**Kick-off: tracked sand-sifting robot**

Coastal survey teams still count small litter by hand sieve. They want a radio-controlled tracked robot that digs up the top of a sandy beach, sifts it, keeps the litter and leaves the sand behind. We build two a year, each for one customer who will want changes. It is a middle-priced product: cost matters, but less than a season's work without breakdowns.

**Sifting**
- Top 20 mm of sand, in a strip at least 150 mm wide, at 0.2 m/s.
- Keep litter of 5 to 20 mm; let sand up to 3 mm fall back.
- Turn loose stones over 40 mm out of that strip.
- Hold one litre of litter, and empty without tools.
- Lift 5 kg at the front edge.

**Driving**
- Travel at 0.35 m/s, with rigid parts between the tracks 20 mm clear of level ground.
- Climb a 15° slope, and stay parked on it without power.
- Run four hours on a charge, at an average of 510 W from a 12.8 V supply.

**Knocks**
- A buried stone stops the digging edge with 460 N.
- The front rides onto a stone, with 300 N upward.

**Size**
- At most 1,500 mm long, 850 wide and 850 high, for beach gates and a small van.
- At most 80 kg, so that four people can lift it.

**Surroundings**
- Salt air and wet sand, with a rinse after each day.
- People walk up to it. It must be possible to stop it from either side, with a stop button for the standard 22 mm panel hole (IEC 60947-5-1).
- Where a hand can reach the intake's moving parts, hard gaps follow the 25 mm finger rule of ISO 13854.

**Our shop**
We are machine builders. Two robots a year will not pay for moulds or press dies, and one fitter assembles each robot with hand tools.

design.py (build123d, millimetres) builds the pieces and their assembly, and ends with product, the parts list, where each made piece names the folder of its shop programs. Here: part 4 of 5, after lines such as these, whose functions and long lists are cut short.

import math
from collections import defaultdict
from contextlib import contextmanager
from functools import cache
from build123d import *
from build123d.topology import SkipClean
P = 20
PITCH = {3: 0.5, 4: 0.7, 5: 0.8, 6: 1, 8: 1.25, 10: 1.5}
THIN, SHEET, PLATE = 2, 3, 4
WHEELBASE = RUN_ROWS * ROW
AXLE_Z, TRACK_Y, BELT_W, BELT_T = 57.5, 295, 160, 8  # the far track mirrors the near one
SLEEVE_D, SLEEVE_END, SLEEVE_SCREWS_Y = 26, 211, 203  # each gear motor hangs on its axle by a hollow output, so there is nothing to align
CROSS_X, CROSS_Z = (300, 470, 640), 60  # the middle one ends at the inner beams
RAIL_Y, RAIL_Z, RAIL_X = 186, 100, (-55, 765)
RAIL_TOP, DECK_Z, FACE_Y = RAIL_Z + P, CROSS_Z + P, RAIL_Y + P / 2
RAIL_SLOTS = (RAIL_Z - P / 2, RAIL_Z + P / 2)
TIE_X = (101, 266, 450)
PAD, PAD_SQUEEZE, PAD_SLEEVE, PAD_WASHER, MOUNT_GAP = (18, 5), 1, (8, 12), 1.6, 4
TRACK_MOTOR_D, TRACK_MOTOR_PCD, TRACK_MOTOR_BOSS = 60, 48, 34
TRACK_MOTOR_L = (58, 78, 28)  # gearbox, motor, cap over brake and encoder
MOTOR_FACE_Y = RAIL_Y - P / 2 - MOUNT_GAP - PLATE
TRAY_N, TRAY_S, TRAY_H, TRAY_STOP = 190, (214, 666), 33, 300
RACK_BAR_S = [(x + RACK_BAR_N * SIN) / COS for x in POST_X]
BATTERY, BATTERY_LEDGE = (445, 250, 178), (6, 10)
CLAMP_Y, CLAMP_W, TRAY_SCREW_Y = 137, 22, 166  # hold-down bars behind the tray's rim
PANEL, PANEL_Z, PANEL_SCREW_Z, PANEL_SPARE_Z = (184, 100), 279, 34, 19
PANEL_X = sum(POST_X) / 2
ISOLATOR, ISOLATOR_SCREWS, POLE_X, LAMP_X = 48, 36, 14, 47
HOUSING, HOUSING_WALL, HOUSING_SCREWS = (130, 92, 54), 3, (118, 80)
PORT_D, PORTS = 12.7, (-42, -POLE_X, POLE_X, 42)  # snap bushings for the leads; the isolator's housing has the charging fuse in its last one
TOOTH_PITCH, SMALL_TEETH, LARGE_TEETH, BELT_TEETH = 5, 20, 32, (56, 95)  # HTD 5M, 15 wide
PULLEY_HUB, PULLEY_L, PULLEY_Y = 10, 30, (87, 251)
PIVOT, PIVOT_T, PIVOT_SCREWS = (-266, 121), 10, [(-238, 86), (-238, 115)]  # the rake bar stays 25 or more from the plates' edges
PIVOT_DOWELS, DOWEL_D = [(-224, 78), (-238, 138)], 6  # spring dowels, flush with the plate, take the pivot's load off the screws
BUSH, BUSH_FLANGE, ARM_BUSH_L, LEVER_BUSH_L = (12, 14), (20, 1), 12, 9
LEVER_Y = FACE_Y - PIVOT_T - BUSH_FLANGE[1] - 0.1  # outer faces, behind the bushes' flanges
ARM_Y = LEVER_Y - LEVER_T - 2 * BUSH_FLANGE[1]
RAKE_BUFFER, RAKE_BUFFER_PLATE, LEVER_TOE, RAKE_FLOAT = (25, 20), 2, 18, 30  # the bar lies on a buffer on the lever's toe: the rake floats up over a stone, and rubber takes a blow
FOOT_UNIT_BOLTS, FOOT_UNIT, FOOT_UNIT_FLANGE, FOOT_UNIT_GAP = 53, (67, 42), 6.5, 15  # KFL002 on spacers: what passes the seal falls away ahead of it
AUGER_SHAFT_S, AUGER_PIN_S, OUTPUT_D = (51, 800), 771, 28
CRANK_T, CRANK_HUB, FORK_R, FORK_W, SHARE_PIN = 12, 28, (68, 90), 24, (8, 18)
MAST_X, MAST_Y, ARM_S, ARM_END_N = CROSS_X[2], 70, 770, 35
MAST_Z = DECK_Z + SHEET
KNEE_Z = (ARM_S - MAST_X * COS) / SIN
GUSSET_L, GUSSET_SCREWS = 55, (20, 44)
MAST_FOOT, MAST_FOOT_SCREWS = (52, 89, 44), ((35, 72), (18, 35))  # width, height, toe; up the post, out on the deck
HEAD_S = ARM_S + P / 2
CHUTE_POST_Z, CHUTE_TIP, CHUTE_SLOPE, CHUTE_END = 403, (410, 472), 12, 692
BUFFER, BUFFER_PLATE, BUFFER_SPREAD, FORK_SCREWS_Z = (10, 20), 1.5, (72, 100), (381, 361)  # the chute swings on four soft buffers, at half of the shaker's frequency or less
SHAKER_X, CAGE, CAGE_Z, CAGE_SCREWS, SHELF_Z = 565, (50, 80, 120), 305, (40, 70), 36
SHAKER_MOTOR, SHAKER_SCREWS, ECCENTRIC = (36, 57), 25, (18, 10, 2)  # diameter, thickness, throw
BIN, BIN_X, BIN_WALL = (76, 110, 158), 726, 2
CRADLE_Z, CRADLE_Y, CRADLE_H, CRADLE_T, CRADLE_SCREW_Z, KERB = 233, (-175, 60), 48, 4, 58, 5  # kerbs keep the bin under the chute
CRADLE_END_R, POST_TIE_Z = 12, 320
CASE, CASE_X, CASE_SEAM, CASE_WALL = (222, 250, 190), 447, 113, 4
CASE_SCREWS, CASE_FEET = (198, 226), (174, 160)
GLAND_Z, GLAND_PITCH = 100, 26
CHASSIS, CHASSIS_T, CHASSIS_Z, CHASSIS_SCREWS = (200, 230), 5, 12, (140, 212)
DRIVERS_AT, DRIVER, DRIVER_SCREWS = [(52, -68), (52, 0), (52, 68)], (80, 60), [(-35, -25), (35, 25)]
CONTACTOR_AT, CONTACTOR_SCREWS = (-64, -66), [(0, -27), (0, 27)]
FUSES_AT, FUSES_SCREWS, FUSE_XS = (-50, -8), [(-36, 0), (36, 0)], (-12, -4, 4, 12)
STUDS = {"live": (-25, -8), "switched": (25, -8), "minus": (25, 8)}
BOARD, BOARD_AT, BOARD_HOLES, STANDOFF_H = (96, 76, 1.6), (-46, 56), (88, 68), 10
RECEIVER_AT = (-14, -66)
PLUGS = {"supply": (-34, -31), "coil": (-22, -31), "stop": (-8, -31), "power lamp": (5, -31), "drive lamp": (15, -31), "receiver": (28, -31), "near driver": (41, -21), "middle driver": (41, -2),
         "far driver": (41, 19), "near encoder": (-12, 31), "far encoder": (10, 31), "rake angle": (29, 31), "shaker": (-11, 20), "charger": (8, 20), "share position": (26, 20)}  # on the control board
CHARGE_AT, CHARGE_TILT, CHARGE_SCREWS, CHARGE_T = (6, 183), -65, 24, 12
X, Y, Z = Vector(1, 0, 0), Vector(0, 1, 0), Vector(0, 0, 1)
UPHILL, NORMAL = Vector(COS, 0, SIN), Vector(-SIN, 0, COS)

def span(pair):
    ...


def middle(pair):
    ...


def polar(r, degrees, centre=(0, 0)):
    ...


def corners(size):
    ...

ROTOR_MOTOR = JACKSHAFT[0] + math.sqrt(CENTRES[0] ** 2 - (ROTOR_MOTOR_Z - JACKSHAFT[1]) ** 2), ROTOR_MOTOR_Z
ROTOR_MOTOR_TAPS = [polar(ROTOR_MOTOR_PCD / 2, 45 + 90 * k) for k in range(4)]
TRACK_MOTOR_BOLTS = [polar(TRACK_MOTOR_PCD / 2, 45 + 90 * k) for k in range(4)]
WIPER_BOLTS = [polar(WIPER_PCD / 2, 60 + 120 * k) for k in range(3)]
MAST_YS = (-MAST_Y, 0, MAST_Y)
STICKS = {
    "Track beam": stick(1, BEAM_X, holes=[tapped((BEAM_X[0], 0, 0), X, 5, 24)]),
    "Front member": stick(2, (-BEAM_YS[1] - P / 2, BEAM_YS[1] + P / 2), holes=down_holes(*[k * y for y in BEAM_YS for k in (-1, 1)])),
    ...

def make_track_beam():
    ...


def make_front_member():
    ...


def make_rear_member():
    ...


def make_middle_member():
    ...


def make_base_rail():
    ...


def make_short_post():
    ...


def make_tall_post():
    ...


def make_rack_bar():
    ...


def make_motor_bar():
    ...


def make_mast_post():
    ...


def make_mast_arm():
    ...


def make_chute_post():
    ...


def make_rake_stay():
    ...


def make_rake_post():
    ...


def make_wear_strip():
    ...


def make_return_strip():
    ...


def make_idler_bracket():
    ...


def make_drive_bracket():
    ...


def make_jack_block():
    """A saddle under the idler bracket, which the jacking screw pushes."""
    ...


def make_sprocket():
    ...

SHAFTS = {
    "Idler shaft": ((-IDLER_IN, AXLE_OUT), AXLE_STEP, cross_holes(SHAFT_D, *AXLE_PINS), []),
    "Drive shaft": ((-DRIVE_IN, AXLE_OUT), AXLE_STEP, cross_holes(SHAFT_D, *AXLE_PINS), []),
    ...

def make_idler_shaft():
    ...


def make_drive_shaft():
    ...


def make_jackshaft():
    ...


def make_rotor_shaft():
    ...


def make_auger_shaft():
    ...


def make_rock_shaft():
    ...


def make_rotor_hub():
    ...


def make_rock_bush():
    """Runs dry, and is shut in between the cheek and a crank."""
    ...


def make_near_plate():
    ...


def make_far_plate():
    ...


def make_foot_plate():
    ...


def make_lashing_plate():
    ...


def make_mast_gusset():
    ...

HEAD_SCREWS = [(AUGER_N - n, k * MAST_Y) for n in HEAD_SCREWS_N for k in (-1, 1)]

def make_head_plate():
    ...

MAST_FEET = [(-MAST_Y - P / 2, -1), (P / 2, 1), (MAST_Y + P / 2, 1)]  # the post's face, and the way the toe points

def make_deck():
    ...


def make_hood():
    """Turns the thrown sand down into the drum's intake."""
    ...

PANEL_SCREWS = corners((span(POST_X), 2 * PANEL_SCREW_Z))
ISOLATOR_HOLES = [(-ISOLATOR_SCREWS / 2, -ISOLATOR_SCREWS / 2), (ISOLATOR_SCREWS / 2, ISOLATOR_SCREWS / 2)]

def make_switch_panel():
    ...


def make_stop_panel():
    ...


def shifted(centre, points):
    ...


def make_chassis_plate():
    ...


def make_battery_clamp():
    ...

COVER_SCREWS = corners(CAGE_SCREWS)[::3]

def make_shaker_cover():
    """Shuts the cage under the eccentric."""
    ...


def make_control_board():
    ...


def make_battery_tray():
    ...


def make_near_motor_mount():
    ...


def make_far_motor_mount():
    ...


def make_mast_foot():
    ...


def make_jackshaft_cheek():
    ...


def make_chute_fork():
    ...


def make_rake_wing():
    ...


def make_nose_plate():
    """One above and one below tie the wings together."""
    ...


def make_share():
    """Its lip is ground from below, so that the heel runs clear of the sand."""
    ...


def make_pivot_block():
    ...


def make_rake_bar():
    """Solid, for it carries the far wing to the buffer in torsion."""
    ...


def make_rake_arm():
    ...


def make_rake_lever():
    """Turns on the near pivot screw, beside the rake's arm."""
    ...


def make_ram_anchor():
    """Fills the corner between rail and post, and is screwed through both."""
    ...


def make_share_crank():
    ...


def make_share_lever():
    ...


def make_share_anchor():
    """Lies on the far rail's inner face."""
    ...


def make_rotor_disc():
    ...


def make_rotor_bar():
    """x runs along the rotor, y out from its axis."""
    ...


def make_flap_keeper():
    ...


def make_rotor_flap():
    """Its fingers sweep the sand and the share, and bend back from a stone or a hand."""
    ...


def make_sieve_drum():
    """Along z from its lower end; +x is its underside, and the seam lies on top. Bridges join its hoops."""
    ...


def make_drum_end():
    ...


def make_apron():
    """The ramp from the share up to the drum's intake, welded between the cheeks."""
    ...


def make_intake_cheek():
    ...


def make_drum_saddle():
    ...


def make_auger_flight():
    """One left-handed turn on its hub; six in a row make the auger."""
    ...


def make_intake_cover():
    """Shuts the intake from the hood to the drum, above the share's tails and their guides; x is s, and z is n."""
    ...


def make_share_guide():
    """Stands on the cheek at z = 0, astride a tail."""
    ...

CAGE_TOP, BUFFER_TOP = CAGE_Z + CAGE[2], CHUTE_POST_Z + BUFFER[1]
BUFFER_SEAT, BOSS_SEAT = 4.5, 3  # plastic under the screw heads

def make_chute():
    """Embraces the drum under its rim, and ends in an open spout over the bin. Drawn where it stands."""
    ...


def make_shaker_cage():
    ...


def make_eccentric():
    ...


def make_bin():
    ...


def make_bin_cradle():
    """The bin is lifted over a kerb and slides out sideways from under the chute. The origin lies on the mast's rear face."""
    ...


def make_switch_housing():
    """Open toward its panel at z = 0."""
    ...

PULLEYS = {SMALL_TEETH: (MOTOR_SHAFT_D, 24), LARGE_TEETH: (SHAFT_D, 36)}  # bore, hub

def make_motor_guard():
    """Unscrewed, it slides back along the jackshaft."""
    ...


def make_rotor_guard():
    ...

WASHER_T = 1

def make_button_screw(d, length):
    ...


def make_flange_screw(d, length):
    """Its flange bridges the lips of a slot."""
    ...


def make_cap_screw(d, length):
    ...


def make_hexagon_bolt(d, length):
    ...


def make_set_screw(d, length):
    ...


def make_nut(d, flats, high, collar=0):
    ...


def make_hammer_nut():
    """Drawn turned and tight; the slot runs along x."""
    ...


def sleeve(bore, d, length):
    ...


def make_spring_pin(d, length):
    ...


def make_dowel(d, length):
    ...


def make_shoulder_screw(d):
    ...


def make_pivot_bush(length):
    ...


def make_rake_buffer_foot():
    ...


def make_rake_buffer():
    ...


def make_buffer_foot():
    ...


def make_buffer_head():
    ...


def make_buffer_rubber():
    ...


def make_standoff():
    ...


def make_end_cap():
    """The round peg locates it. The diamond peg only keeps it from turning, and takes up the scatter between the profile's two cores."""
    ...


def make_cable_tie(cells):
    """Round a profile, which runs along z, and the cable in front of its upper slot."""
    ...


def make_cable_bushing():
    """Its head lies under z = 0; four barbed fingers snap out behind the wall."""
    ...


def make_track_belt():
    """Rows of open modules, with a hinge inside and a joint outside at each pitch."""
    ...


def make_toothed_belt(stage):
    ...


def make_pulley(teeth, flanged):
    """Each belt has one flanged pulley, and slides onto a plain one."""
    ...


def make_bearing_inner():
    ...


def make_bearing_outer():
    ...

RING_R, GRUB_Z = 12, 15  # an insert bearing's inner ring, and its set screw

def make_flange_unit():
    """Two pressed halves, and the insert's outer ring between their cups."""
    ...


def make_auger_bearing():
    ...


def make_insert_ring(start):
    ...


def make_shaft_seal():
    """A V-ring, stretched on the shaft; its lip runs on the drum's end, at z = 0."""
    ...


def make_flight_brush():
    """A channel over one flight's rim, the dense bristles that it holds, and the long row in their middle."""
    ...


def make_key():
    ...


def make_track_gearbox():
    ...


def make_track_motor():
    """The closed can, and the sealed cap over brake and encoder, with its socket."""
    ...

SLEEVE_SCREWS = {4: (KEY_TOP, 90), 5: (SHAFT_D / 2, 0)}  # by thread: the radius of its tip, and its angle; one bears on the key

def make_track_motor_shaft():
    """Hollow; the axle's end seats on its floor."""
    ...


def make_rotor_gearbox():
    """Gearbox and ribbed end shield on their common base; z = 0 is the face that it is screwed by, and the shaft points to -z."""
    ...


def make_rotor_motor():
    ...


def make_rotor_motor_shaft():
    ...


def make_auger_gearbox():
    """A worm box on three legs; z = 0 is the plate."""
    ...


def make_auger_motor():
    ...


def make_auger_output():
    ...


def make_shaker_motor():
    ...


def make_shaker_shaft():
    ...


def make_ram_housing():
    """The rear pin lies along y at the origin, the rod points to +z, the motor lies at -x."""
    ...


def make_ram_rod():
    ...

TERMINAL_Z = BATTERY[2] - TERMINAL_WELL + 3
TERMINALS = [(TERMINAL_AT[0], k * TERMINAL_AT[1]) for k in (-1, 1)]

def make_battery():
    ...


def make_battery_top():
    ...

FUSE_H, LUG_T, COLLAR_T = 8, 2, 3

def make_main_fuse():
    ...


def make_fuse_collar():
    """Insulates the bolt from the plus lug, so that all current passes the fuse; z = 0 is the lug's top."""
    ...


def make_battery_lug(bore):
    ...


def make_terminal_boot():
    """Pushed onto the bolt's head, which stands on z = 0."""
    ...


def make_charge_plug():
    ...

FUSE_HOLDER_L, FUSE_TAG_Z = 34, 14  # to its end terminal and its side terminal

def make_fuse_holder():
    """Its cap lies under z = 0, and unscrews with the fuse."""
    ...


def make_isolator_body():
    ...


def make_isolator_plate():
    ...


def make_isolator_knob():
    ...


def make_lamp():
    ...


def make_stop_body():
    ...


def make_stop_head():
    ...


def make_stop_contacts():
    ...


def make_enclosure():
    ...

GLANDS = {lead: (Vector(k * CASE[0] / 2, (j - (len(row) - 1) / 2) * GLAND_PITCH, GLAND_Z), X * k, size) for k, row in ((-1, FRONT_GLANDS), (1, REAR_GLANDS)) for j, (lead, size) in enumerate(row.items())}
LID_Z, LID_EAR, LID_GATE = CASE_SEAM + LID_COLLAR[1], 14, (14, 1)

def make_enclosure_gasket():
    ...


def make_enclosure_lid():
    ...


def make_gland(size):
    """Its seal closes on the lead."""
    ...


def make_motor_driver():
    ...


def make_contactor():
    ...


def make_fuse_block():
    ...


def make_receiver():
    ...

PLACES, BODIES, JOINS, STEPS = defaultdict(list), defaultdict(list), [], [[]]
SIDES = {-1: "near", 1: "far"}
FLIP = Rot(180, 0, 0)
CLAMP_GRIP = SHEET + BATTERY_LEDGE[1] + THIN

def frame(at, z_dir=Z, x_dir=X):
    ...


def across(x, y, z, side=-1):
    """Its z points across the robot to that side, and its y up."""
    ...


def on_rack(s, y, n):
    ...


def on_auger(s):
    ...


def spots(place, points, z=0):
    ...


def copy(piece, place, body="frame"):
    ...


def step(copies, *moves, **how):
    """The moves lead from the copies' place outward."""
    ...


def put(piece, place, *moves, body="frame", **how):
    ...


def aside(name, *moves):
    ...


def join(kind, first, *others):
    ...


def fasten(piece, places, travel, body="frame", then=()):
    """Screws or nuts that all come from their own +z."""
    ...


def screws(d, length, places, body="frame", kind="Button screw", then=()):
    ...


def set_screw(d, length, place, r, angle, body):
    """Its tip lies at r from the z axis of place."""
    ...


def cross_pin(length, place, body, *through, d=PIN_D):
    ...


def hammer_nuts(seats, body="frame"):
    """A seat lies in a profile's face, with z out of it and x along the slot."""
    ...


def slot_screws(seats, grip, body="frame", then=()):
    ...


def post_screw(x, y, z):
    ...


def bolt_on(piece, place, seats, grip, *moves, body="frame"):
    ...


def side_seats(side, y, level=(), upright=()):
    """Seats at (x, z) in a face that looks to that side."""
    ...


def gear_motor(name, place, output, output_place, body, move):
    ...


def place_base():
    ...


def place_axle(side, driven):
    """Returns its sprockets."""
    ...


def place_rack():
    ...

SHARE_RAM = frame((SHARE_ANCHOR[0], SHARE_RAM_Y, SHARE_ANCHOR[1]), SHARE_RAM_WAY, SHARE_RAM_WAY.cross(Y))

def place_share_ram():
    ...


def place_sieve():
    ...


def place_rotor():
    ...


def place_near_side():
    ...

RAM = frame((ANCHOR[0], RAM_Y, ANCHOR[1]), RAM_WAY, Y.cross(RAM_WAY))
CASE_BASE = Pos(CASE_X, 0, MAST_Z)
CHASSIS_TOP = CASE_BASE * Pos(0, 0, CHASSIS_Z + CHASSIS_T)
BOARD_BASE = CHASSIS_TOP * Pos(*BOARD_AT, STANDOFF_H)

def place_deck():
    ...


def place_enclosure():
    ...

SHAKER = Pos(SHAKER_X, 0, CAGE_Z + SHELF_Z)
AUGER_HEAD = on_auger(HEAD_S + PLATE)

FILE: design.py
def place_mast(toes):
    def post(piece, y, k):
        put(piece, frame((MAST_X, y - k * P / 2, MAST_Z), Y, Z))
        bolt_on("Mast foot", across(MAST_X, y, MAST_Z, k), side_seats(k, y, upright=[(MAST_X, MAST_Z + up) for up in MAST_FOOT_SCREWS[0]]), SHEET)

    with aside("chute post", Z * 0.5, X * 400):
        post("Chute post", *MAST_FEET[1])
        fork, front = Pos(SHAKER_X, 0, CHUTE_POST_Z), MAST_X - P / 2
        bolt_on("Chute fork", fork * FLIP, [frame((front, 0, z), -X, Z) for z in FORK_SCREWS_Z], PLATE)
        with aside("chute", Z * 12, -X * 120):
            with aside("shaker"):
                put("Shaker cage", Pos(SHAKER_X, 0, CAGE_Z))
                step([copy("Shaker motor", SHAKER), copy("Shaker shaft", SHAKER, "shaker")], Z * 120)
                screws(3, 8, [spot * FLIP for spot in spots(SHAKER, [(0, k * SHAKER_SCREWS / 2) for k in SIDES], -4)], kind="Cap screw")
                put("Eccentric", SHAKER * Pos(0, 0, -21), -Z * 40, body="shaker")
                set_screw(3, 5, SHAKER * Pos(0, 0, ECCENTRIC[1] / 2 - 21), 1.5, 180, "shaker")
                put("Shaker cover", Pos(SHAKER_X, 0, CAGE_Z - THIN), -Z * 20)
                fasten("Tapping screw 3.5x13", [spot * FLIP for spot in spots(Pos(SHAKER_X, 0, CAGE_Z), COVER_SCREWS, -THIN)], 15)
            put("Chute", Pos(), Z * 30)
            fasten("Tapping screw 3.5x13", spots(Pos(SHAKER_X, 0, CAGE_TOP), corners(CAGE_SCREWS), BOSS_SEAT), 45)
            for spot in spots(fork, corners(BUFFER_SPREAD)):
                step([copy("Buffer " + part, spot) for part in ("foot", "rubber", "head")], -Z * 10)
                fasten("Button screw M4x8", [spot * Pos(0, 0, BUFFER[1] + BUFFER_SEAT)], 40)
        fasten("Lock nut M4", [spot * FLIP for spot in spots(fork, corners(BUFFER_SPREAD), -PLATE)], 10)
    slot_screws(toes[1], 2 * SHEET)
    for (y, side), seats in zip(MAST_FEET[::2], toes[::2]):
        with aside(f"{SIDES[side]} mast", Z * 0.5, Y * side * 20, X * 200):
            post("Mast post", y, side)
            knee = Vector(MAST_X, y - side * P / 2, KNEE_Z)
            put("Mast arm", frame(knee, Y, NORMAL), Z * 30)
            ways = [-Z] * len(GUSSET_SCREWS) + [NORMAL] * len(GUSSET_SCREWS)
            gusset_seats = [frame(knee + Y * side * P / 2 + way * d, Y * side, way) for way, d in zip(ways, 2 * GUSSET_SCREWS)]
            bolt_on("Mast gusset", across(MAST_X, y + SHEET * (side > 0), KNEE_Z), gusset_seats, SHEET)
        slot_screws(seats, 2 * SHEET)
    for y in MAST_YS:
        post_screw(MAST_X, y, CROSS_Z - P)
    seats = spots(on_auger(HEAD_S), HEAD_SCREWS)
    hammer_nuts(seats)
    with aside("auger drive", UPHILL * 60):
        put("Head plate", on_auger(HEAD_S))
        output = gear_motor("Auger", AUGER_HEAD, "Auger output", AUGER_HEAD, "auger", UPHILL * 30)
        screws(6, 12, [spot * FLIP for spot in spots(AUGER_HEAD, WIPER_BOLTS, -PLATE)])
    slot_screws(seats, PLATE, then=[UPHILL * 100])
    cross_pin(28, on_auger(AUGER_PIN_S), "auger", output, "Auger shaft-1")
    rear = MAST_X + P / 2
    cradle = bolt_on("Bin cradle", Pos(rear, 0, CRADLE_Z), [frame((rear, k * MAST_Y, CRADLE_Z + CRADLE_SCREW_Z), X, Z) for k in SIDES], CRADLE_T)
    join("rests", put("Bin", Pos(BIN_X, 0, CRADLE_Z + CRADLE_T), Z * (KERB + 1), -Y * (BIN[1] + 1), Z * 60), cradle)


def panel_place(side):
    return across(PANEL_X, side * FACE_Y, PANEL_Z, side)


def place_panel(side):
    back = panel_place(side)
    front, out = back * Pos(0, 0, SHEET), Y * side
    seats = side_seats(side, side * FACE_Y, upright=shifted((PANEL_X, PANEL_Z), PANEL_SCREWS))
    hammer_nuts(seats)
    with aside(f"{SIDES[side]} panel", out * 70):
        put("Stop panel" if side > 0 else "Switch panel", back)
        if side > 0:
            step([copy("Stop button", front), copy("Stop head", front, "stop head")], out * 25)
            fasten("Stop nut", [back * FLIP], 20)
            put("Stop contacts", front, -out * 10)
        else:
            put("Isolator", back, -out * 10)
            step([copy("Isolator plate", front), copy("Isolator knob", front, "isolator knob")], out * 20)
            screws(4, 16, spots(front, ISOLATOR_HOLES, 4))
            lamps = [(k * LAMP_X, 0) for k in SIDES]
            fasten("Lamp", spots(front, lamps), 25)
            fasten("Lamp nut", [spot * FLIP for spot in spots(back, lamps)], 20)
        with aside(f"{SIDES[side]} housing", -out * 50):
            housing = put("Switch housing", back)
            ports = [back * frame((x, -HOUSING[1] / 2, -HOUSING[2] / 2), Y) for x in PORTS]
            if side < 0:
                put("Fuse holder", port := ports.pop(), -Z * 40)
                fasten("Fuse holder nut", [port * Pos(0, 0, HOUSING_WALL)], 35)
            for port in ports:
                join("snap", put("Cable bushing", port, -Z * 10), housing)
        fasten("Tapping screw 2.9x9.5", spots(front, corners(HOUSING_SCREWS)), 12)
    slot_screws(seats, SHEET)


BATTERY_BASE = on_rack(TRAY_S[0] + SHEET, 0, TRAY_N + SHEET)
LUGS = [BATTERY_BASE * Pos(*at, TERMINAL_Z + lift) for at, lift in zip(TERMINALS, (FUSE_H, 0))]  # plus, minus


def place_battery():
    def seats(y):
        return [on_rack(s, y, TRAY_N) * Rot(0, 0, 90) for s in RACK_BAR_S]

    hammer_nuts(seats(-CLAMP_Y) + seats(CLAMP_Y))
    bolt_on("Battery tray", on_rack(0, 0, TRAY_N), seats(-TRAY_SCREW_Y) + seats(TRAY_SCREW_Y), SHEET)
    step([copy("Battery", BATTERY_BASE), copy("Battery top", BATTERY_BASE * Pos(0, 0, BATTERY[2] - 2))], NORMAL * 50)
    for side in SIDES:
        fasten("Spacer", [seat * Pos(0, 0, SHEET) for seat in seats(side * CLAMP_Y)], 30)
        put("Battery clamp", on_rack(middle(RACK_BAR_S), side * CLAMP_Y, TRAY_N + SHEET + BATTERY_LEDGE[1]), NORMAL * 200)
        slot_screws(seats(side * CLAMP_Y), CLAMP_GRIP)
    put("Main fuse", LUGS[0] * Pos(0, 0, -FUSE_H), NORMAL * 20)
    for piece, lug in zip(("Plus lug", "Minus lug"), LUGS):
        put(piece, lug, NORMAL * 20)
    put("Fuse collar", LUGS[0] * Pos(0, 0, LUG_T), NORMAL * 20)
    for head, length, boot in zip((LUGS[0] * Pos(0, 0, LUG_T + COLLAR_T), LUGS[1] * Pos(0, 0, LUG_T)), (25, 12), ("Red boot", "Black boot")):
        bolt = screws(8, length, [head], kind="Hexagon bolt")[0]
        join("press", put(boot, head, NORMAL * 20), bolt)


def place_all():
    """Returns the sprockets of each track, the idler's first."""
    place_base()
    toes = place_deck()
    place_rack()
    place_rotor()
    place_near_side()
    place_sieve()
    place_share_ram()
    place_enclosure()
    place_mast(toes)
    sprockets = {side: [place_axle(side, driven) for driven in (False, True)] for side in SIDES}
    for side in SIDES:
        place_panel(side)
        put("Track belt", across(0, side * TRACK_Y, AXLE_Z), in_place="threaded")
    for x in TIE_X:
        join("tie", put("Rail tie", frame((x, -RAIL_Y, RAIL_Z), X, Y), in_place="tied"), "Base rail-1")
    for y, post in ((0, "Chute post-1"), (MAST_Y, "Mast post-2")):
        join("tie", put("Post tie", frame((MAST_X, y, POST_TIE_Z), Z, -X), in_place="tied"), post)
    place_battery()
    return sprockets


def copies(piece, shape):
    return [place * shape for place in PLACES[piece]]


# ======== Cables

def cable(d, finish, *way, first_body="frame"):
    """Laid along straight runs, each corner bent as wide as its runs allow."""
    way = [Vector(p) for p in way]
    runs = [b - a for a, b in zip(way, way[1:])]
    bent = [False] + [u.get_angle(v) > 0.5 for u, v in zip(runs, runs[1:])] + [False]
    through = [(way[0], runs[0])]
    for k, (before, after) in enumerate(zip(runs, runs[1:]), 1):
        reach = bent[k] * min(before.length / (1 + bent[k - 1]), after.length / (1 + bent[k + 1]))
        through += [(way[k] - before.normalized() * reach, before), (way[k] + after.normalized() * reach, after)]
    through.append((way[-1], runs[-1]))
    through = [this for this, following in zip(through, through[1:]) if (following[0] - this[0]).length > 0.5] + through[-1:]
    return {"d": d, "finish": finish, "through": [[first_body if k == 0 else "frame", list(at), list(run.normalized())] for k, (at, run) in enumerate(through)]}


CABLE_Z = MAST_Z + GLAND_Z


def gland(lead):
    """The straight run inward through a lead's gland."""
    at, out, _ = GLANDS[lead]
    return [CASE_BASE.position + at + out * d for d in (52, 25, -8, -26)]


def twin(way, *cores, first_body="frame"):
    """A thick and a thin lead side by side, which share the two-hole seal of one gland."""
    return [cable(d, finish, *[Vector(p) + Y * aside for p in way], *down_to(end), first_body=first_body) for (d, finish, end), aside in zip(cores, (-1.6, 2.6))]


def from_deck(lead):
    way = gland(lead)
    return [Vector(way[0].X - 12, way[0].Y, DECK_Z + P), *way]


def down_to(end, height=CABLE_Z):
    return [Vector(end.X, end.Y, height), end]


def arch(d, finish, start, end, height):
    return cable(d, finish, *down_to(start, height)[::-1], *down_to(end, height))


def on_chassis(centre, x, y, z):
    return (CHASSIS_TOP * Pos(*centre) * Pos(x, y, z)).position


def plug(name):
    return (BOARD_BASE * Pos(*PLUGS[name], BOARD[2])).position


def terminal(driver, y):
    return on_chassis(DRIVERS_AT[driver], -23, y, 21)


def with_sensor(d, finish, way, lead, power_end, sensor, thin, first_body="frame"):
    """A motor's cable and its sensor's lead, side by side as far as the enclosure."""
    return [cable(size, colour, *[Vector(p) + Vector(shift, shift, shift) for p in way], *gland(name), *down_to(end), first_body=first_body)
            for size, colour, shift, name, end in ((d, finish, -1, lead, power_end), (thin, "green rubber", 0.3 * (d + thin) - 0.7, sensor, plug(sensor)))]


def cables():
    blue, black, red, grey = "#2f8fe0 rubber", "black rubber", "red rubber", "grey rubber"
    live, switched = [on_chassis(CONTACTOR_AT, 0, k * 10, 48) for k in SIDES]
    stud = {name: on_chassis(FUSES_AT, *at, 30) for name, at in STUDS.items()}
    board_fuse, *driver_fuses = [on_chassis(FUSES_AT, x, 13, 20) for x in FUSE_XS]
    plus, minus = [[(lug * Pos(x, 0, 4.5)).position for x in (-20, -48)] for lug in LUGS]
    port_y, port_z = HOUSING[2] / 2 - FACE_Y, PANEL_Z - HOUSING[1] / 2
    poles = [(PANEL_X + k * POLE_X, port_y, PANEL_Z - 19) for k in SIDES]
    tie_y, tie_z, tie_x = P / 2 + 3.7 - RAIL_Y, RAIL_SLOTS[1], MAST_X - P / 2 - 3.4
    charge = [(across(CHARGE_AT[0], -FACE_Y - PLATE, CHARGE_AT[1]) * Rot(0, 0, CHARGE_TILT) * Pos(x, 0, CHARGE_T / 2)).position for x in (-26, -58)]
    first_port, holder_x, over_switch = PANEL_X + PORTS[0], PANEL_X + PORTS[-1], PANEL_Z + 32

    def down_post(y):
        return [(tie_x, y, POST_TIE_Z + rise) for rise in (26, 5, -5, -40)]

    leads = [
        cable(7.5, blue, *plus, (-186, -105, 330), (-200, -138, 278), (-165, -152, 243), (-120, -165, 219), (-92, -165, 238), (-62, -160, 276), (-12, -160, 266),
              (62, -160, 214), (100, -160, 148), (poles[1][0], port_y, 148), poles[1]),
        cable(7.5, blue, poles[0], (poles[0][0], port_y, 185), (200, -140, DECK_Z + P), *from_deck("plus"), *down_to(live)),
        cable(7.5, black, *minus, (-134, 40, 345), (-90, -5, 312), (-80, -75, 265), (-75, -105, 212), (20, -124, 208), (170, -124, DECK_Z + P), *from_deck("minus"), *down_to(stud["minus"])),
        arch(7.5, red, switched, stud["switched"], CABLE_Z),
        arch(3.6, red, live, stud["live"], CABLE_Z - 14),
        *[arch(4.2, red, fuse, terminal(k, -4), 150 + 5 * k) for k, fuse in enumerate(driver_fuses)],
        *[arch(4.2, black, stud["minus"], terminal(k, 4), 165 + 5 * k) for k in range(len(DRIVERS_AT))],
        cable(3.6, red, (poles[1][0] + 2, port_y + 4, poles[1][2]), (poles[1][0] + 2, port_y + 4, port_z + FUSE_TAG_Z), (holder_x - 6, port_y, port_z + FUSE_TAG_Z)),
        cable(3.6, red, (holder_x, port_y, port_z + FUSE_HOLDER_L), (holder_x, port_y + 6, over_switch), (first_port + 2, port_y + 6, over_switch), (first_port + 2, port_y + 1, port_z + 30), (first_port + 2, port_y + 1, 192),
              (60, -148, 192), (-5, -156, 238), *[at + Z * 3 for at in charge[::-1]]),
        *twin([*charge, (-5, -150, 232), (60, -138, 170), (190, -116, DECK_Z + P), *from_deck("charge")], (3.6, black, stud["minus"]), (3, grey, plug("charger"))),
        *twin([*[(SHARE_RAM * Pos(-38, 0, z)).position for z in (6, -14)], gland("share")[0] - X * 6, *gland("share")[1:]], (5, black, terminal(2, -16)), (3, "green rubber", plug("share position")), first_body="share ram"),
        cable(8, "white rubber", *[(x, 0, z) for r in (42, 80) for x, z in [polar(r, 35, ROTOR_MOTOR)]], (-92, 24, 356), (-102, 82, 325), (-70, 118, 240), (30, 126, 215), (252, 126, 196),
              gland("rotor")[0] - X * 28, *gland("rotor")[1:], *down_to(terminal(1, -16))),
        cable(4, grey, (PANEL_X + 10, 163, PANEL_Z - 15), (PANEL_X + POLE_X, -port_y, port_z + 14), (PANEL_X + POLE_X, -port_y, port_z - 6), (PANEL_X + POLE_X, -port_y, 203), (262, 134, 200),
              gland("stop")[0] - X * 18, *gland("stop")[1:], *down_to(plug("stop"))),
        cable(6.5, "#30a040 rubber", *[(AUGER_HEAD * Pos(*p)).position for p in ((-9, 40, 47), (-9, 106, 47), (-34, 106, -34), (50, 96, -16))], (tie_x, 96, KNEE_Z + 8), (tie_x, 96, KNEE_Z - GUSSET_L - 20), *down_post(MAST_Y), *gland("auger"), *down_to(terminal(1, 16))),
        cable(4.5, red, (SHAKER_X, -12, CAGE_TOP - 21), (SHAKER_X, -12, CAGE_TOP - 7), (SHAKER_X, -28, CAGE_TOP - 7), (SHAKER_X + 2, -24, CAGE_Z + 78), (MAST_X - 34, -21, CAGE_Z + 78), (MAST_X - 30, -8, POST_TIE_Z + 40),
              *down_post(0)[1:], *gland("shaker"), *down_to(plug("shaker"))),
        *with_sensor(5, black, [*[(RAM * Pos(-38, 0, z)).position for z in (6, -24)], (66, -164, 150), (TIE_X[0] - 16, tie_y + 4, tie_z + 4), (TIE_X[0] - 6, tie_y, tie_z), (TIE_X[2] + 60, tie_y, tie_z), (MAST_X - 40, -150, tie_z + 18)],
                     "rake", terminal(0, 16), "rake angle", 3, "ram"),
        arch(3, red, board_fuse, plug("supply"), 150),
        arch(3, black, stud["minus"], plug("supply") + X * 2, 160),
        arch(3, grey, on_chassis(CONTACTOR_AT, -14, 14, 36), plug("coil"), 160),
        arch(3, grey, on_chassis(RECEIVER_AT, 0, 17, 7), plug("receiver"), 146),
        *[arch(3, grey, on_chassis(at, 23.5, 0, 19), plug(name + " driver"), 144) for at, name in zip(DRIVERS_AT, ("near", "middle", "far"))],
    ]
    for (side, name), lamp in zip(SIDES.items(), ("power lamp", "drive lamp")):
        x, port = PANEL_X + side * LAMP_X, (first_port - 1.7, port_y + 1.6 * side)
        inside = [(x, port_y + 14, PANEL_Z), (x, port_y + 14, over_switch), (port[0], port_y + 14, over_switch), (*port, port_z + 30)] if side > 0 else [(x, port_y, PANEL_Z), (*port, port_z + 14)]
        leads.append(cable(3, red, (x, 17 - FACE_Y, PANEL_Z), *inside, (*port, 190), (215, -130, DECK_Z + P), *from_deck(lamp), *down_to(plug(lamp))))
        socket = Vector(WHEELBASE, side * (MOTOR_FACE_Y - sum(TRACK_MOTOR_L) + 9), AXLE_Z + TRACK_MOTOR_D / 2 + 1)
        way = [socket, socket + Z * 40, (WHEELBASE - 60, side * 140, 110), (MAST_X - 30, side * 145, 110)]
        leads += with_sensor(8, "#d8c020 rubber", way, name + " track", terminal(1 + side, 16 * side), name + " encoder", 4.5)
    return leads


# ======== Bill of pieces

def made(material, finish, *names):
    return {name: {"folder": name.lower().replace(" ", "_"), "material": material, "finish": finish} for name in names}


def bought(name, material, finish, grams, *threads, **more):
    return {"bought": name, "material": material, "finish": finish, "grams": grams, **({"threads": sum(threads, [])} if threads else {}), **more}


def thread(d, points, way, depth, male=False, pitch=None):
    return [{"male": male, "d": d, "pitch": pitch or PITCH[d], "from": list(Vector(*at)), "to": list(Vector(*at) + way * depth)} for at in points]


def at_height(points, z):
    return [(*at, z) for at in points]


STANDARDS = {"Button screw": "ISO7380", "Cap screw": "ISO4762", "Sunk screw": "ISO10642", "Hexagon bolt": "ISO4017", "Set screw": "ISO4026", "Tapping screw": "TAPPING", "Lock nut": "ISO10511", "Nut": "ISO4032",
             "Thin nut": "ISO4035", "Washer": "ISO7089", "Cable gland": "GLAND"}
SEATED = {"Washer screw": ("button head screw ISO 7380 {} with captive washer, A2", WASHER_T), "Flange screw": ("flanged button head screw ISO 7380-2 {}, A2", 0)}
TRACK_DRIVE = "planetary gear motor 60 mm, 12 V 150 W, 45:1, 80 rpm, sealed IP65, stainless hollow output 15 H7 with keyway, with spring brake 0.5 N m (coil 12 V 0.5 A) and Hall encoder"
ROTOR_DRIVE = "face-mounted gear motor 12 V 90 W, 400 rpm, 2 N m, sealed IP65"
AUGER_DRIVE = "worm gear motor 12 V 50 W, 70 rpm, 5 N m, sealed IP65, hollow output with cross hole"
SHAKER_DRIVE = "DC motor 36 x 57, 12 V 10 W, 4500 rpm, 4 mm shaft in ball bearings, sealed IP65, with moulded lead"
ACTUATOR = "linear actuator 12 V 7 A, 2000 N, 75 mm stroke, 12 mm/s, self-locking, holds 3000 N, sealed IP65, with potentiometer and end switches"
SHARE_ACTUATOR = "linear actuator 12 V 4 A, 500 N, 75 mm stroke, 30 mm/s, self-locking, holds 1000 N, sealed IP65, with potentiometer and end switches"
FLANGE_UNIT = "pressed oval flange bearing unit SS-SBPFL202, 15 mm bore, stainless housing and insert, sealed"
FOOT_BEARING = "oval flange bearing unit KFL002, 15 mm bore, stainless, sealed"
AXLE_BEARING = "ball bearing 6202-2RS C3, 15 x 35 x 11, stainless, with a contact seal on each side"
RUBBER_BUFFER = "rubber buffer mount 10 x 20, 40 Shore A, M4 stud and tapped hole, stainless"
BUMP_STOP = "rubber buffer 25 x 20, 70 Shore A, one stud M6 x 18, stainless"
FUSE_HOLDER = "panel fuse holder 20 A with its nut M12 x 1, splash-proof, and a fuse 6.3 x 32, 15 A"
LITHIUM_BATTERY = "lithium iron phosphate battery 12.8 V 200 Ah, 100 A, with protection BMS and thermistor, M8 terminals, case 445 x 250 x 178 with base hold-down ledges"
ISOLATOR_SWITCH = "rotary isolator switch 2 x 63 A, poles linked for 100 A, 48 x 48, red and yellow"
STOP_BUTTON = "latching emergency stop mushroom head 40 mm, for a 22 mm hole"
PILOT_LAMP = "LED pilot lamp 12 V 20 mA, red, square bezel, with its nut M10 x 0.75"
ALU, STAINLESS = "aluminium", "stainless steel"


def fasteners():
    # Screws and nuts are stainless A2. A screw in metal without a lock nut is set with threadlocker, which no join names
    listed = {}
    for name in PLACES:
        kind, _, size = name.rpartition(" ")
        if kind in STANDARDS:
            listed[name] = {"bought": f"{STANDARDS[kind]} {size}", "finish": "light grey plastic" if kind == "Cable gland" else STAINLESS}
        elif kind in SEATED:
            (title, washer), length = SEATED[kind], int(size.partition("x")[2])
            listed[name] = bought(title.format(size), "stainless steel 304", STAINLESS, round(1.4 + 0.13 * length, 1), thread(5, [(0, 0, 0)], -Z, length - washer, True))
    return listed

def pieces():
    return {
        **made("aluminium 6063-T6", ALU, *STICKS),
        **made("aluminium 6061-T6", ALU, "Idler bracket", "Drive bracket", "Rake bar", "Rake lever", "Rake arm", "Ram anchor", "Pivot block", "Share crank", "Share lever", "Share anchor"),
        **made("aluminium 5052-H32", ALU, "Near plate", "Far plate", "Foot plate", "Lashing plate", "Mast gusset", "Mast foot", "Head plate", "Jackshaft cheek", "Chute fork", "Chassis plate", "Battery tray", "Switch panel", "Stop panel"),
        **made("aluminium 5052-H32", "black paint", "Deck", "Hood", "Near motor mount", "Far motor mount", "Shaker cover"),
        **made("stainless steel 304", STAINLESS, *SHAFTS, "Rotor hub", "Rotor disc", "Rotor bar", "Flap keeper", "Rake wing", "Nose plate", "Sieve drum", "Drum end", "Drum saddle", "Apron", "Intake cheek",
               "Share", "Battery clamp"),
        **made("rubber NR", "black rubber", "Rotor flap"),
        **made("PA12", "light grey plastic", "Motor guard", "Rotor guard"),
        **made("acetal (POM)", "#1e88d0 plastic", "Sprocket"),
        **made("acetal (POM)", "black plastic", "Rock bush"),
        **made("HDPE", "white plastic", "Wear strip", "Return strip"),
        **made("brass C360", "brass", "Eccentric"),
        **made("PETG", "black plastic", "Jack block"),
        **made("PETG", "white plastic", "Switch housing"),
        **made("PETG", "#b4c3dc plastic", "Bin"),
        **made("PA12", "black plastic", "Auger flight", "Intake cover", "Share guide", "Bin cradle", "Shaker cage"),
        **made("PA12", "white plastic", "Chute"),
        **made("FR4", "green plastic", "Control board"),
        **fasteners(),
        "Bearing outer ring": bought(AXLE_BEARING, "stainless steel 440C", STAINLESS, 32),
        "Bearing inner ring": bought(AXLE_BEARING, "stainless steel 440C", STAINLESS, 13),
        "Key": bought("parallel key DIN 6885 B 5 x 5 x 32, stainless", "stainless steel 304", STAINLESS, 6.3),
        "Large washer": bought("large washer ISO 7093 M6, 18 x 1.6, A2", "stainless steel 304", STAINLESS, 2.8),
        "Rubber washer": bought("rubber washer 8 x 18 x 5, EPDM, 70 Shore A", "rubber EPDM", "black rubber", 1.2),
        "Pad sleeve": bought("spacer 5.3 x 8 x 12, stainless", "stainless steel 304", STAINLESS, 2.7),
        "Flight brush": bought("spiral strip brush on a channel with two fixing holes, left hand, pitch 104, one turn, nylon bristles 0.6 to 195 outside, and one row of 0.4 to 200", "nylon bristles", "black plastic", 56, flexible=True),
        "Shaft seal": bought("V-ring seal VS-14, NBR", "rubber NBR", "black rubber", 1),
        "Bearing spacer": bought("spacer 6.4 x 12 x 15, stainless", "stainless steel 304", STAINLESS, 9.5),
        "Buffer foot": bought(RUBBER_BUFFER, "stainless steel 304", STAINLESS, 1.7, thread(4, [(0, 0, 0)], -Z, 10, True)),
        "Buffer rubber": bought(RUBBER_BUFFER, "rubber NR", "black rubber", 1.4),
        "Buffer head": bought(RUBBER_BUFFER, "stainless steel 304", STAINLESS, 1.2, thread(4, [(0, 0, BUFFER[1])], -Z, 4)),
        "Hammer nut": bought("hammer nut for profile 20, slot 6, M5, stainless, with spring leaf", "stainless steel 304", STAINLESS, 1, thread(5, [(0, 0, 1.3)], -Z, 4.4)),
        "End cap": bought("end cap for profile 20 x 40", "PA6", "black plastic", 3),
        "Spring pin 5x28": bought("slotted spring pin ISO 8752 5 x 28, stainless", "stainless spring steel 301", STAINLESS, 2.6),
        "Spring pin 5x40": bought("slotted spring pin ISO 8752 5 x 40, stainless", "stainless spring steel 301", STAINLESS, 3.8),
        "Spring pin 3x28": bought("slotted spring pin ISO 8752 3 x 28, stainless, 6.3 kN, as a shear pin", "stainless spring steel 301", STAINLESS, 1),
        "Pivot dowel": bought("slotted spring pin ISO 8752 6 x 14, stainless", "stainless spring steel 301", STAINLESS, 1.9),
        "Share pin": bought("dowel pin ISO 2338 8 h8 x 18, stainless", "stainless steel 304", STAINLESS, 7.1),
        "Pivot bush": bought("flanged plain bush 12 x 14 x 12, flange 20, plastic", "acetal (POM)", "dark grey plastic", 1),
        "Lever bush": bought("flanged plain bush 12 x 14 x 9, flange 20, plastic", "acetal (POM)", "dark grey plastic", 0.8),
        "Pivot spacer": bought("spacer 12.2 x 20 x 18, nylon", "PA6", "dark grey plastic", 4),
        "Pivot screw": bought("shoulder screw 12 x 40, M10, ISO 7379, stainless A2-70", "stainless steel 304", STAINLESS, 58, thread(10, [(0, 0, 0)], -Z, 16, True)),
        "Ram screw": bought("shoulder screw 8 x 25, M6, ISO 7379, stainless A2-70", "stainless steel 304", STAINLESS, 17, thread(6, [(0, 0, 0)], -Z, 11, True)),
        "Rake buffer foot": bought(BUMP_STOP, "stainless steel 304", STAINLESS, 11, thread(6, [(0, 0, 0)], -Z, LEVER_TOE, True)),
        "Rake buffer": bought(BUMP_STOP, "rubber NR", "black rubber", 11),
        "Spacer": bought("spacer 5.3 x 10 x 10, aluminium", ALU, ALU, 1.5),
        "Standoff": bought("hexagon standoff M3 x 10, male and female, brass", "brass", "brass", 2, thread(3, [(0, 0, 0)], -Z, 6, True), thread(3, [(0, 0, STANDOFF_H)], -Z, 6)),
        "Rail tie": bought("nylon cable tie 7.6 x 200, black", "PA6", "black plastic", 3),
        "Post tie": bought("nylon cable tie 7.6 x 150, black", "PA6", "black plastic", 2),
        "Cable bushing": bought("nylon snap bushing (grommet) for a 12.7 mm hole, bore 9.5, panel to 3.2 mm", "PA6", "black plastic", 0.6, flexible=True),
        "Track belt": bought("modular plastic mat chain, flush grid, 12.7 mm pitch, 160 wide, 148 pitches, with guide tabs", "PP", "#dcdcd6 plastic", 1300),
        "Motor belt": bought("timing belt HTD 280-5M-15", "rubber", "black rubber", 17, flexible=True),
        "Rotor belt": bought("timing belt HTD 475-5M-15", "rubber", "black rubber", 29, flexible=True),
        **{name: bought(f"timing pulley HTD 5M, {teeth} teeth, {flanges}, for 15 mm belt, bore {PULLEYS[teeth][0]}", ALU, ALU, grams, thread(5, [(PULLEYS[teeth][1] / 2, 0, PULLEY_HUB / 2)], -X, span(PULLEYS[teeth]) / 2))
           for name, teeth, flanges, grams in (("Small pulley", SMALL_TEETH, "flanged", 42), ("Large pulley", LARGE_TEETH, "plain", 112), ("Rotor pulley", LARGE_TEETH, "flanged", 118))},
        "Flange unit": bought(FLANGE_UNIT, "stainless steel 304", STAINLESS, 150),
        "Flange unit ring": bought(FLANGE_UNIT, "stainless steel 440C", STAINLESS, 42, thread(4, [(0, RING_R, GRUB_Z)], -Y, 4.5)),
        "Auger bearing": bought(FOOT_BEARING, "stainless steel 304", STAINLESS, 75),
        "Auger bearing ring": bought(FOOT_BEARING, "stainless steel 440C", STAINLESS, 33, thread(4, [(0, RING_R, GRUB_Z)], -Y, 4.5)),
        "Track gearbox": bought(TRACK_DRIVE, "steel", "black paint", 850, thread(5, at_height(TRACK_MOTOR_BOLTS, 0), -Z, 10)),
        "Track motor": bought(TRACK_DRIVE, "steel", "#d8c020 paint", 1100),
        "Track motor shaft": bought(TRACK_DRIVE, "stainless steel 420", STAINLESS, 140,
                                    *[thread(d, [(*polar(SLEEVE_D / 2, angle), SLEEVE_SCREWS_Y - MOTOR_FACE_Y)], Vector(*polar(-1, angle)), SLEEVE_D / 2 - r - 0.3) for d, (r, angle) in SLEEVE_SCREWS.items()]),
        "Rotor gearbox": bought(ROTOR_DRIVE, ALU, ALU, 750, thread(5, at_height(ROTOR_MOTOR_TAPS, 0), Z, 10)),
        "Rotor motor": bought(ROTOR_DRIVE, "steel", "black paint", 950),
        "Rotor motor shaft": bought(ROTOR_DRIVE, "steel", "steel", 50),
        "Auger gearbox": bought(AUGER_DRIVE, ALU, ALU, 420, thread(6, at_height(WIPER_BOLTS, 0), Z, 12)),
        "Auger motor": bought(AUGER_DRIVE, "steel", "black paint", 650),
        "Auger output": bought(AUGER_DRIVE, "steel", "steel", 170),
        "Shaker motor": bought(SHAKER_DRIVE, "steel", "black paint", 210, thread(3, [(0, k * SHAKER_SCREWS / 2, 0) for k in SIDES], Z, 6)),
        "Shaker shaft": bought(SHAKER_DRIVE, "steel", "steel", 3),
        "Ram housing": bought(ACTUATOR, ALU, "dark grey paint", 950),
        "Ram rod": bought(ACTUATOR, ALU, ALU, 120),
        "Share ram housing": bought(SHARE_ACTUATOR, ALU, "dark grey paint", 700),
        "Share ram rod": bought(SHARE_ACTUATOR, ALU, ALU, 120),
        "Battery": bought(LITHIUM_BATTERY, "ABS", "#d4d4d8 plastic", 24750, thread(8, at_height(TERMINALS, TERMINAL_Z), -Z, 14)),
        "Battery top": bought(LITHIUM_BATTERY, "ABS", "#85868a plastic", 250),
        "Main fuse": bought("battery terminal fuse MRBF 100 A, 58 V", "copper", "black plastic", 20),
        "Fuse collar": bought("insulating shoulder washer for M8, glass-filled", "PPS-GF40", "black plastic", 1),
        "Plus lug": bought("crimp lug 16 mm2, M10, tinned copper", "copper", "tin", 8),
        "Minus lug": bought("crimp lug 16 mm2, M8, tinned copper", "copper", "tin", 8),
        "Red boot": bought("terminal boot for M8, red", "rubber", "#c8202c rubber", 12),
        "Black boot": bought("terminal boot for M8, black", "rubber", "black rubber", 12),
        "Charge plug": bought("keyed charging connector 30 A, two poles and an inhibit contact, with screw holes", "PC", "#d8404c plastic", 14),
        "Fuse holder": bought(FUSE_HOLDER, "PA6", "black plastic", 11, thread(12, [(0, 0, 0)], Z, 10, True, 1)),
        "Fuse holder nut": bought(FUSE_HOLDER, "PA6", "black plastic", 0.5, thread(12, [(0, 0, 0)], Z, 4, pitch=1)),
        "Isolator": bought(ISOLATOR_SWITCH, "PA6", "dark grey plastic", 150, thread(4, at_height(ISOLATOR_HOLES, 0), -Z, 10)),
        "Isolator plate": bought(ISOLATOR_SWITCH, "PC", "#f0c814 plastic", 16),
        "Isolator knob": bought(ISOLATOR_SWITCH, "PC", "#c82020 plastic", 14),
        "Lamp": bought(PILOT_LAMP, "PC", "#a01838 plastic", 4, thread(10, [(0, 0, 0)], -Z, 20, True, 0.75)),
        "Lamp nut": bought(PILOT_LAMP, "brass", "nickel", 5, thread(10, [(0, 0, 0)], Z, 5, pitch=0.75)),
        "Stop button": bought(STOP_BUTTON, "PA6", "#f0c814 plastic", 14, thread(22, [(0, 0, 0)], -Z, 16, True, 1.5)),
        "Stop head": bought(STOP_BUTTON, "PC", "#c82020 plastic", 16),
        "Stop nut": bought("ring nut M22 x 1.5 for control devices", "PA6", "black plastic", 2, thread(22, [(0, 0, 0)], Z, 5, pitch=1.5)),
        "Stop contacts": bought("contact block 2 NC, 24 V 6 A, for 22 mm control devices", "PA6", "dark grey plastic", 24, thread(22, [(0, 0, -12)], -Z, 4, pitch=1.5)),
        "Enclosure": bought("ABS enclosure IP65, 250 x 222 x 190, base with brass inserts", "ABS", "#e2e4dc plastic", 760, thread(5, at_height(corners(CASE_SCREWS), LID_Z), -Z, 14), thread(4, at_height(corners(CHASSIS_SCREWS), CHASSIS_Z), -Z, 9),
                            thread(5, at_height(corners(CASE_FEET), 0), Z, 9), *[thread(size, [at], -out, CASE_WALL, pitch=1.5) for at, out, size in GLANDS.values()]),
        "Enclosure gasket": bought("gasket of the enclosure 250 x 222", "rubber EPDM", "dark grey rubber", 8),
        "Enclosure lid": bought("ABS enclosure IP65, 250 x 222 x 190, deep lid", "ABS", "#e2e4dc plastic", 560),
        "Motor driver": bought("dual brushed motor driver 6-24 V, 2 x 30 A, PWM and direction, with a current sense output and a current limit for each channel", ALU, "black paint", 110),
        "Contactor": bought("DC contactor 100 A, coil 12 V 0.3 A", "PA6", "black plastic", 130),
        "Fuse block": bought("blade fuse block with split 100 A bus and minus stud, 4 ways: 5 A live, 3 x 40 A switched", "PA6", "black plastic", 70),
        "Receiver": bought("radio control receiver 2.4 GHz, 5 V, serial output", "ABS", "black plastic", 15),
    }


def hinge(name, body, at, axis, on="frame", **more):
    return {"name": name, "type": "hinge", "on": on, "moves": body, "at": list(at), "axis": list(axis), **more}


def slide(name, body, at, axis, travel, **more):
    return hinge(name, body, at, axis, range=travel, **more) | {"type": "slide"}


def drive(joint, fixed, moving, rated, peak, speed, **more):
    return {"joint": joint, "by": [fixed, moving], "rated": rated, "peak": peak, "speed": speed, **more}


if __name__ == "__main__":
    sprockets = place_all()
    assembly = Compound(children=[
        *copies("Front member", make_front_member()),  # Front member
        *copies("End cap", make_end_cap()),  # End cap
        *copies("Track beam", make_track_beam()),  # Track beam
        *copies("Wear strip", make_wear_strip()),  # Wear strip
        *copies("Middle member", make_middle_member()),  # Middle member
        *copies("Rear member", make_rear_member()),  # Rear member
        *copies("Base rail", make_base_rail()),  # Base rail
        *copies("Return strip", make_return_strip()),  # Return strip
        *copies("Lashing plate", make_lashing_plate()),  # Lashing plate
        *copies("Deck", make_deck()),  # Deck
        *copies("Short post", make_short_post()),  # Short post
        *copies("Tall post", make_tall_post()),  # Tall post
        *copies("Foot plate", make_foot_plate()),  # Foot plate
        *copies("Far plate", make_far_plate()),  # Far plate
        *copies("Pivot block", make_pivot_block()),  # Pivot block
        *copies("Pivot dowel", make_spring_pin(DOWEL_D, PIVOT_T + PLATE)),  # Pivot dowel
        *copies("Rack bar", make_rack_bar()),  # Rack bar
        *copies("Rotor disc", make_rotor_disc()),  # Rotor disc
        *copies("Rotor hub", make_rotor_hub()),  # Rotor hub
        *copies("Rotor bar", make_rotor_bar()),  # Rotor bar
        *copies("Rotor shaft", make_rotor_shaft()),  # Rotor shaft
        *copies("Rotor flap", make_rotor_flap()),  # Rotor flap
        *copies("Flap keeper", make_flap_keeper()),  # Flap keeper
        *copies("Flange unit", make_flange_unit()),  # Flange unit
        *copies("Flange unit ring", make_insert_ring(-4)),  # Flange unit ring
        *copies("Motor bar", make_motor_bar()),  # Motor bar
        *copies("Rotor gearbox", make_rotor_gearbox()),  # Rotor gearbox
        *copies("Rotor motor", make_rotor_motor()),  # Rotor motor
        *copies("Rotor motor shaft", make_rotor_motor_shaft()),  # Rotor motor shaft
        *copies("Hood", make_hood()),  # Hood
        *copies("Jackshaft cheek", make_jackshaft_cheek()),  # Jackshaft cheek
        *copies("Small pulley", make_pulley(SMALL_TEETH, True)),  # Small pulley
        *copies("Jackshaft", make_jackshaft()),  # Jackshaft
        *copies("Large pulley", make_pulley(LARGE_TEETH, False)),  # Large pulley
        *copies("Rotor pulley", make_pulley(LARGE_TEETH, True)),  # Rotor pulley
        *copies("Motor belt", make_toothed_belt(0)),  # Motor belt
        *copies("Motor guard", make_motor_guard()),  # Motor guard
        *copies("Rotor belt", make_toothed_belt(1)),  # Rotor belt
        *copies("Rotor guard", make_rotor_guard()),  # Rotor guard
        *copies("Ram anchor", make_ram_anchor()),  # Ram anchor
        *copies("Ram housing", make_ram_housing()),  # Ram housing
        *copies("Ram rod", make_ram_rod()),  # Ram rod
        *copies("Ram screw", make_shoulder_screw(8)),  # Ram screw
        *copies("Near plate", make_near_plate()),  # Near plate
        *copies("Charge plug", make_charge_plug()),  # Charge plug
        *copies("Sieve drum", make_sieve_drum()),  # Sieve drum
        *copies("Drum end", make_drum_end()),  # Drum end
        *copies("Drum saddle", make_drum_saddle()),  # Drum saddle
        *copies("Apron", make_apron()),  # Apron
        *copies("Intake cheek", make_intake_cheek()),  # Intake cheek
        *copies("Share", make_share()),  # Share
        *copies("Share pin", make_dowel(*SHARE_PIN)),  # Share pin
        *copies("Share guide", make_share_guide()),  # Share guide
        *copies("Rock bush", make_rock_bush()),  # Rock bush
        *copies("Rock shaft", make_rock_shaft()),  # Rock shaft
        *copies("Share crank", make_share_crank()),  # Share crank
        *copies("Share lever", make_share_lever()),  # Share lever
        *copies("Share anchor", make_share_anchor()),  # Share anchor
        *copies("Share ram housing", make_ram_housing()),  # Share ram housing
        *copies("Share ram rod", make_ram_rod()),  # Share ram rod
        *copies("Intake cover", make_intake_cover()),  # Intake cover
        *copies("Bearing spacer", sleeve(6.4, 12, FOOT_UNIT_GAP)),  # Bearing spacer
        *copies("Auger bearing", make_auger_bearing()),  # Auger bearing
        *copies("Auger bearing ring", make_insert_ring(1)),  # Auger bearing ring
        *copies("Auger shaft", make_auger_shaft()),  # Auger shaft
        *copies("Auger flight", make_auger_flight()),  # Auger flight
        *copies("Flight brush", make_flight_brush()),  # Flight brush
        *copies("Shaft seal", make_shaft_seal()),  # Shaft seal
        *copies("Rake bar", make_rake_bar()),  # Rake bar
        *copies("Rake lever", make_rake_lever()),  # Rake lever
        *copies("Lever bush", make_pivot_bush(LEVER_BUSH_L)),  # Lever bush
        *copies("Rake buffer foot", make_rake_buffer_foot()),  # Rake buffer foot
        *copies("Rake buffer", make_rake_buffer()),  # Rake buffer
        *copies("Pivot bush", make_pivot_bush(ARM_BUSH_L)),  # Pivot bush
        *copies("Pivot spacer", sleeve(BUSH[0] + 0.2, BUSH_FLANGE[0], LEVER_Y - ARM_Y)),  # Pivot spacer
        *copies("Rake arm", make_rake_arm()),  # Rake arm
        *copies("Rake wing", make_rake_wing()),  # Rake wing
        *copies("Rake post", make_rake_post()),  # Rake post
        *copies("Rake stay", make_rake_stay()),  # Rake stay
        *copies("Nose plate", make_nose_plate()),  # Nose plate
        *copies("Pivot screw", make_shoulder_screw(12)),  # Pivot screw
        *copies("Enclosure", make_enclosure()),  # Enclosure
        *copies("Cable gland M16", make_gland(16)),  # Cable gland M16
        *copies("Cable gland M12", make_gland(12)),  # Cable gland M12
        *copies("Chassis plate", make_chassis_plate()),  # Chassis plate
        *copies("Motor driver", make_motor_driver()),  # Motor driver
        *copies("Contactor", make_contactor()),  # Contactor
        *copies("Fuse block", make_fuse_block()),  # Fuse block
        *copies("Receiver", make_receiver()),  # Receiver
        *copies("Standoff", make_standoff()),  # Standoff
        *copies("Control board", make_control_board()),  # Control board
        *copies("Enclosure gasket", make_enclosure_gasket()),  # Enclosure gasket
        *copies("Enclosure lid", make_enclosure_lid()),  # Enclosure lid
        *copies("Chute post", make_chute_post()),  # Chute post
        *copies("Mast foot", make_mast_foot()),  # Mast foot
        *copies("Shaker cage", make_shaker_cage()),  # Shaker cage
        *copies("Shaker motor", make_shaker_motor()),  # Shaker motor
        *copies("Shaker shaft", make_shaker_shaft()),  # Shaker shaft
        *copies("Eccentric", make_eccentric()),  # Eccentric
        *copies("Shaker cover", make_shaker_cover()),  # Shaker cover
        *copies("Chute", make_chute()),  # Chute
        *copies("Chute fork", make_chute_fork()),  # Chute fork
        *copies("Buffer foot", make_buffer_foot()),  # Buffer foot
        *copies("Buffer rubber", make_buffer_rubber()),  # Buffer rubber
        *copies("Buffer head", make_buffer_head()),  # Buffer head
        *copies("Mast post", make_mast_post()),  # Mast post
        *copies("Mast arm", make_mast_arm()),  # Mast arm
        *copies("Mast gusset", make_mast_gusset()),  # Mast gusset
        *copies("Head plate", make_head_plate()),  # Head plate
        *copies("Auger gearbox", make_auger_gearbox()),  # Auger gearbox
        *copies("Auger motor", make_auger_motor()),  # Auger motor
        *copies("Auger output", make_auger_output()),  # Auger output
        *copies("Bin cradle", make_bin_cradle()),  # Bin cradle
        *copies("Bin", make_bin()),  # Bin
        *copies("Idler shaft", make_idler_shaft()),  # Idler shaft
        *copies("Idler bracket", make_idler_bracket()),  # Idler bracket
        *copies("Bearing outer ring", make_bearing_outer()),  # Bearing outer ring
        *copies("Bearing inner ring", make_bearing_inner()),  # Bearing inner ring
        *copies("Jack block", make_jack_block()),  # Jack block
        *copies("Sprocket", make_sprocket()),  # Sprocket
        *copies("Drive shaft", make_drive_shaft()),  # Drive shaft
        *copies("Drive bracket", make_drive_bracket()),  # Drive bracket
        *copies("Key", make_key()),  # Key
        *copies("Near motor mount", make_near_motor_mount()),  # Near motor mount
        *copies("Track gearbox", make_track_gearbox()),  # Track gearbox
        *copies("Track motor", make_track_motor()),  # Track motor
        *copies("Track motor shaft", make_track_motor_shaft()),  # Track motor shaft
        *copies("Far motor mount", make_far_motor_mount()),  # Far motor mount
        *copies("Large washer", sleeve(6.4, PAD[0], PAD_WASHER)),  # Large washer
        *copies("Rubber washer", sleeve(PAD_SLEEVE[0], *PAD)),  # Rubber washer
        *copies("Pad sleeve", sleeve(5.3, *PAD_SLEEVE)),  # Pad sleeve
        *copies("Switch panel", make_switch_panel()),  # Switch panel
        *copies("Isolator", make_isolator_body()),  # Isolator
        *copies("Isolator plate", make_isolator_plate()),  # Isolator plate
        *copies("Isolator knob", make_isolator_knob()),  # Isolator knob
        *copies("Lamp", make_lamp()),  # Lamp
        *copies("Switch housing", make_switch_housing()),  # Switch housing
        *copies("Fuse holder", make_fuse_holder()),  # Fuse holder
        *copies("Fuse holder nut", make_nut(12, 15, 4)),  # Fuse holder nut
        *copies("Cable bushing", make_cable_bushing()),  # Cable bushing
        *copies("Track belt", make_track_belt()),  # Track belt
        *copies("Stop panel", make_stop_panel()),  # Stop panel
        *copies("Stop button", make_stop_body()),  # Stop button
        *copies("Stop head", make_stop_head()),  # Stop head
        *copies("Stop contacts", make_stop_contacts()),  # Stop contacts
        *copies("Rail tie", make_cable_tie(2)),  # Rail tie
        *copies("Post tie", make_cable_tie(1)),  # Post tie
        *copies("Battery tray", make_battery_tray()),  # Battery tray
        *copies("Battery", make_battery()),  # Battery
        *copies("Battery top", make_battery_top()),  # Battery top
        *copies("Spacer", sleeve(5.3, 10, BATTERY_LEDGE[1])),  # Spacer
        *copies("Battery clamp", make_battery_clamp()),  # Battery clamp
        *copies("Main fuse", make_main_fuse()),  # Main fuse
        *copies("Plus lug", make_battery_lug(10.5)),  # Plus lug
        *copies("Minus lug", make_battery_lug(8.4)),  # Minus lug
        *copies("Fuse collar", make_fuse_collar()),  # Fuse collar
        *copies("Red boot", make_terminal_boot()),  # Red boot
        *copies("Black boot", make_terminal_boot()),  # Black boot
        *copies("Button screw M4x8", make_button_screw(4, 8)),  # Button screw M4x8
        *copies("Button screw M4x12", make_button_screw(4, 12)),  # Button screw M4x12
        *copies("Button screw M4x16", make_button_screw(4, 16)),  # Button screw M4x16
        *copies("Button screw M5x8", make_button_screw(5, 8)),  # Button screw M5x8
        *copies("Button screw M5x10", make_button_screw(5, 10)),  # Button screw M5x10
        *copies("Button screw M5x12", make_button_screw(5, 12)),  # Button screw M5x12
        *copies("Button screw M5x16", make_button_screw(5, 16)),  # Button screw M5x16
        *copies("Button screw M5x20", make_button_screw(5, 20)),  # Button screw M5x20
        *copies("Button screw M5x25", make_button_screw(5, 25)),  # Button screw M5x25
        *copies("Button screw M5x30", make_button_screw(5, 30)),  # Button screw M5x30
        *copies("Button screw M5x35", make_button_screw(5, 35)),  # Button screw M5x35
        *copies("Button screw M5x40", make_button_screw(5, 40)),  # Button screw M5x40
        *copies("Button screw M6x12", make_button_screw(6, 12)),  # Button screw M6x12
        *copies("Button screw M6x20", make_button_screw(6, 20)),  # Button screw M6x20
        *copies("Button screw M6x35", make_button_screw(6, 35)),  # Button screw M6x35
        *copies("Cap screw M3x6", make_cap_screw(3, 6)),  # Cap screw M3x6
        *copies("Cap screw M3x8", make_cap_screw(3, 8)),  # Cap screw M3x8
        *copies("Flange screw M5x35", make_flange_screw(5, 35)),  # Flange screw M5x35
        *copies("Flange screw M5x45", make_flange_screw(5, 45)),  # Flange screw M5x45
        *copies("Flange screw M5x50", make_flange_screw(5, 50)),  # Flange screw M5x50
        *copies("Hammer nut", make_hammer_nut()),  # Hammer nut
        *copies("Hexagon bolt M5x35", make_hexagon_bolt(5, 35)),  # Hexagon bolt M5x35
        *copies("Hexagon bolt M8x12", make_hexagon_bolt(8, 12)),  # Hexagon bolt M8x12
        *copies("Hexagon bolt M8x25", make_hexagon_bolt(8, 25)),  # Hexagon bolt M8x25
        *copies("Lamp nut", make_nut(10, 16, 5)),  # Lamp nut
        *copies("Lock nut M4", make_nut(4, 7, 3.2, 5)),  # Lock nut M4
        *copies("Lock nut M5", make_nut(5, 8, 4.7, 6.2)),  # Lock nut M5
        *copies("Lock nut M6", make_nut(6, 10, 5.2, 7)),  # Lock nut M6
        *copies("Lock nut M10", make_nut(10, 16, 8.4, 11.4)),  # Lock nut M10
        *copies("Nut M5", make_nut(5, 8, 4.7)),  # Nut M5
        *copies("Set screw M3x5", make_set_screw(3, 5)),  # Set screw M3x5
        *copies("Set screw M4x4", make_set_screw(4, 4)),  # Set screw M4x4
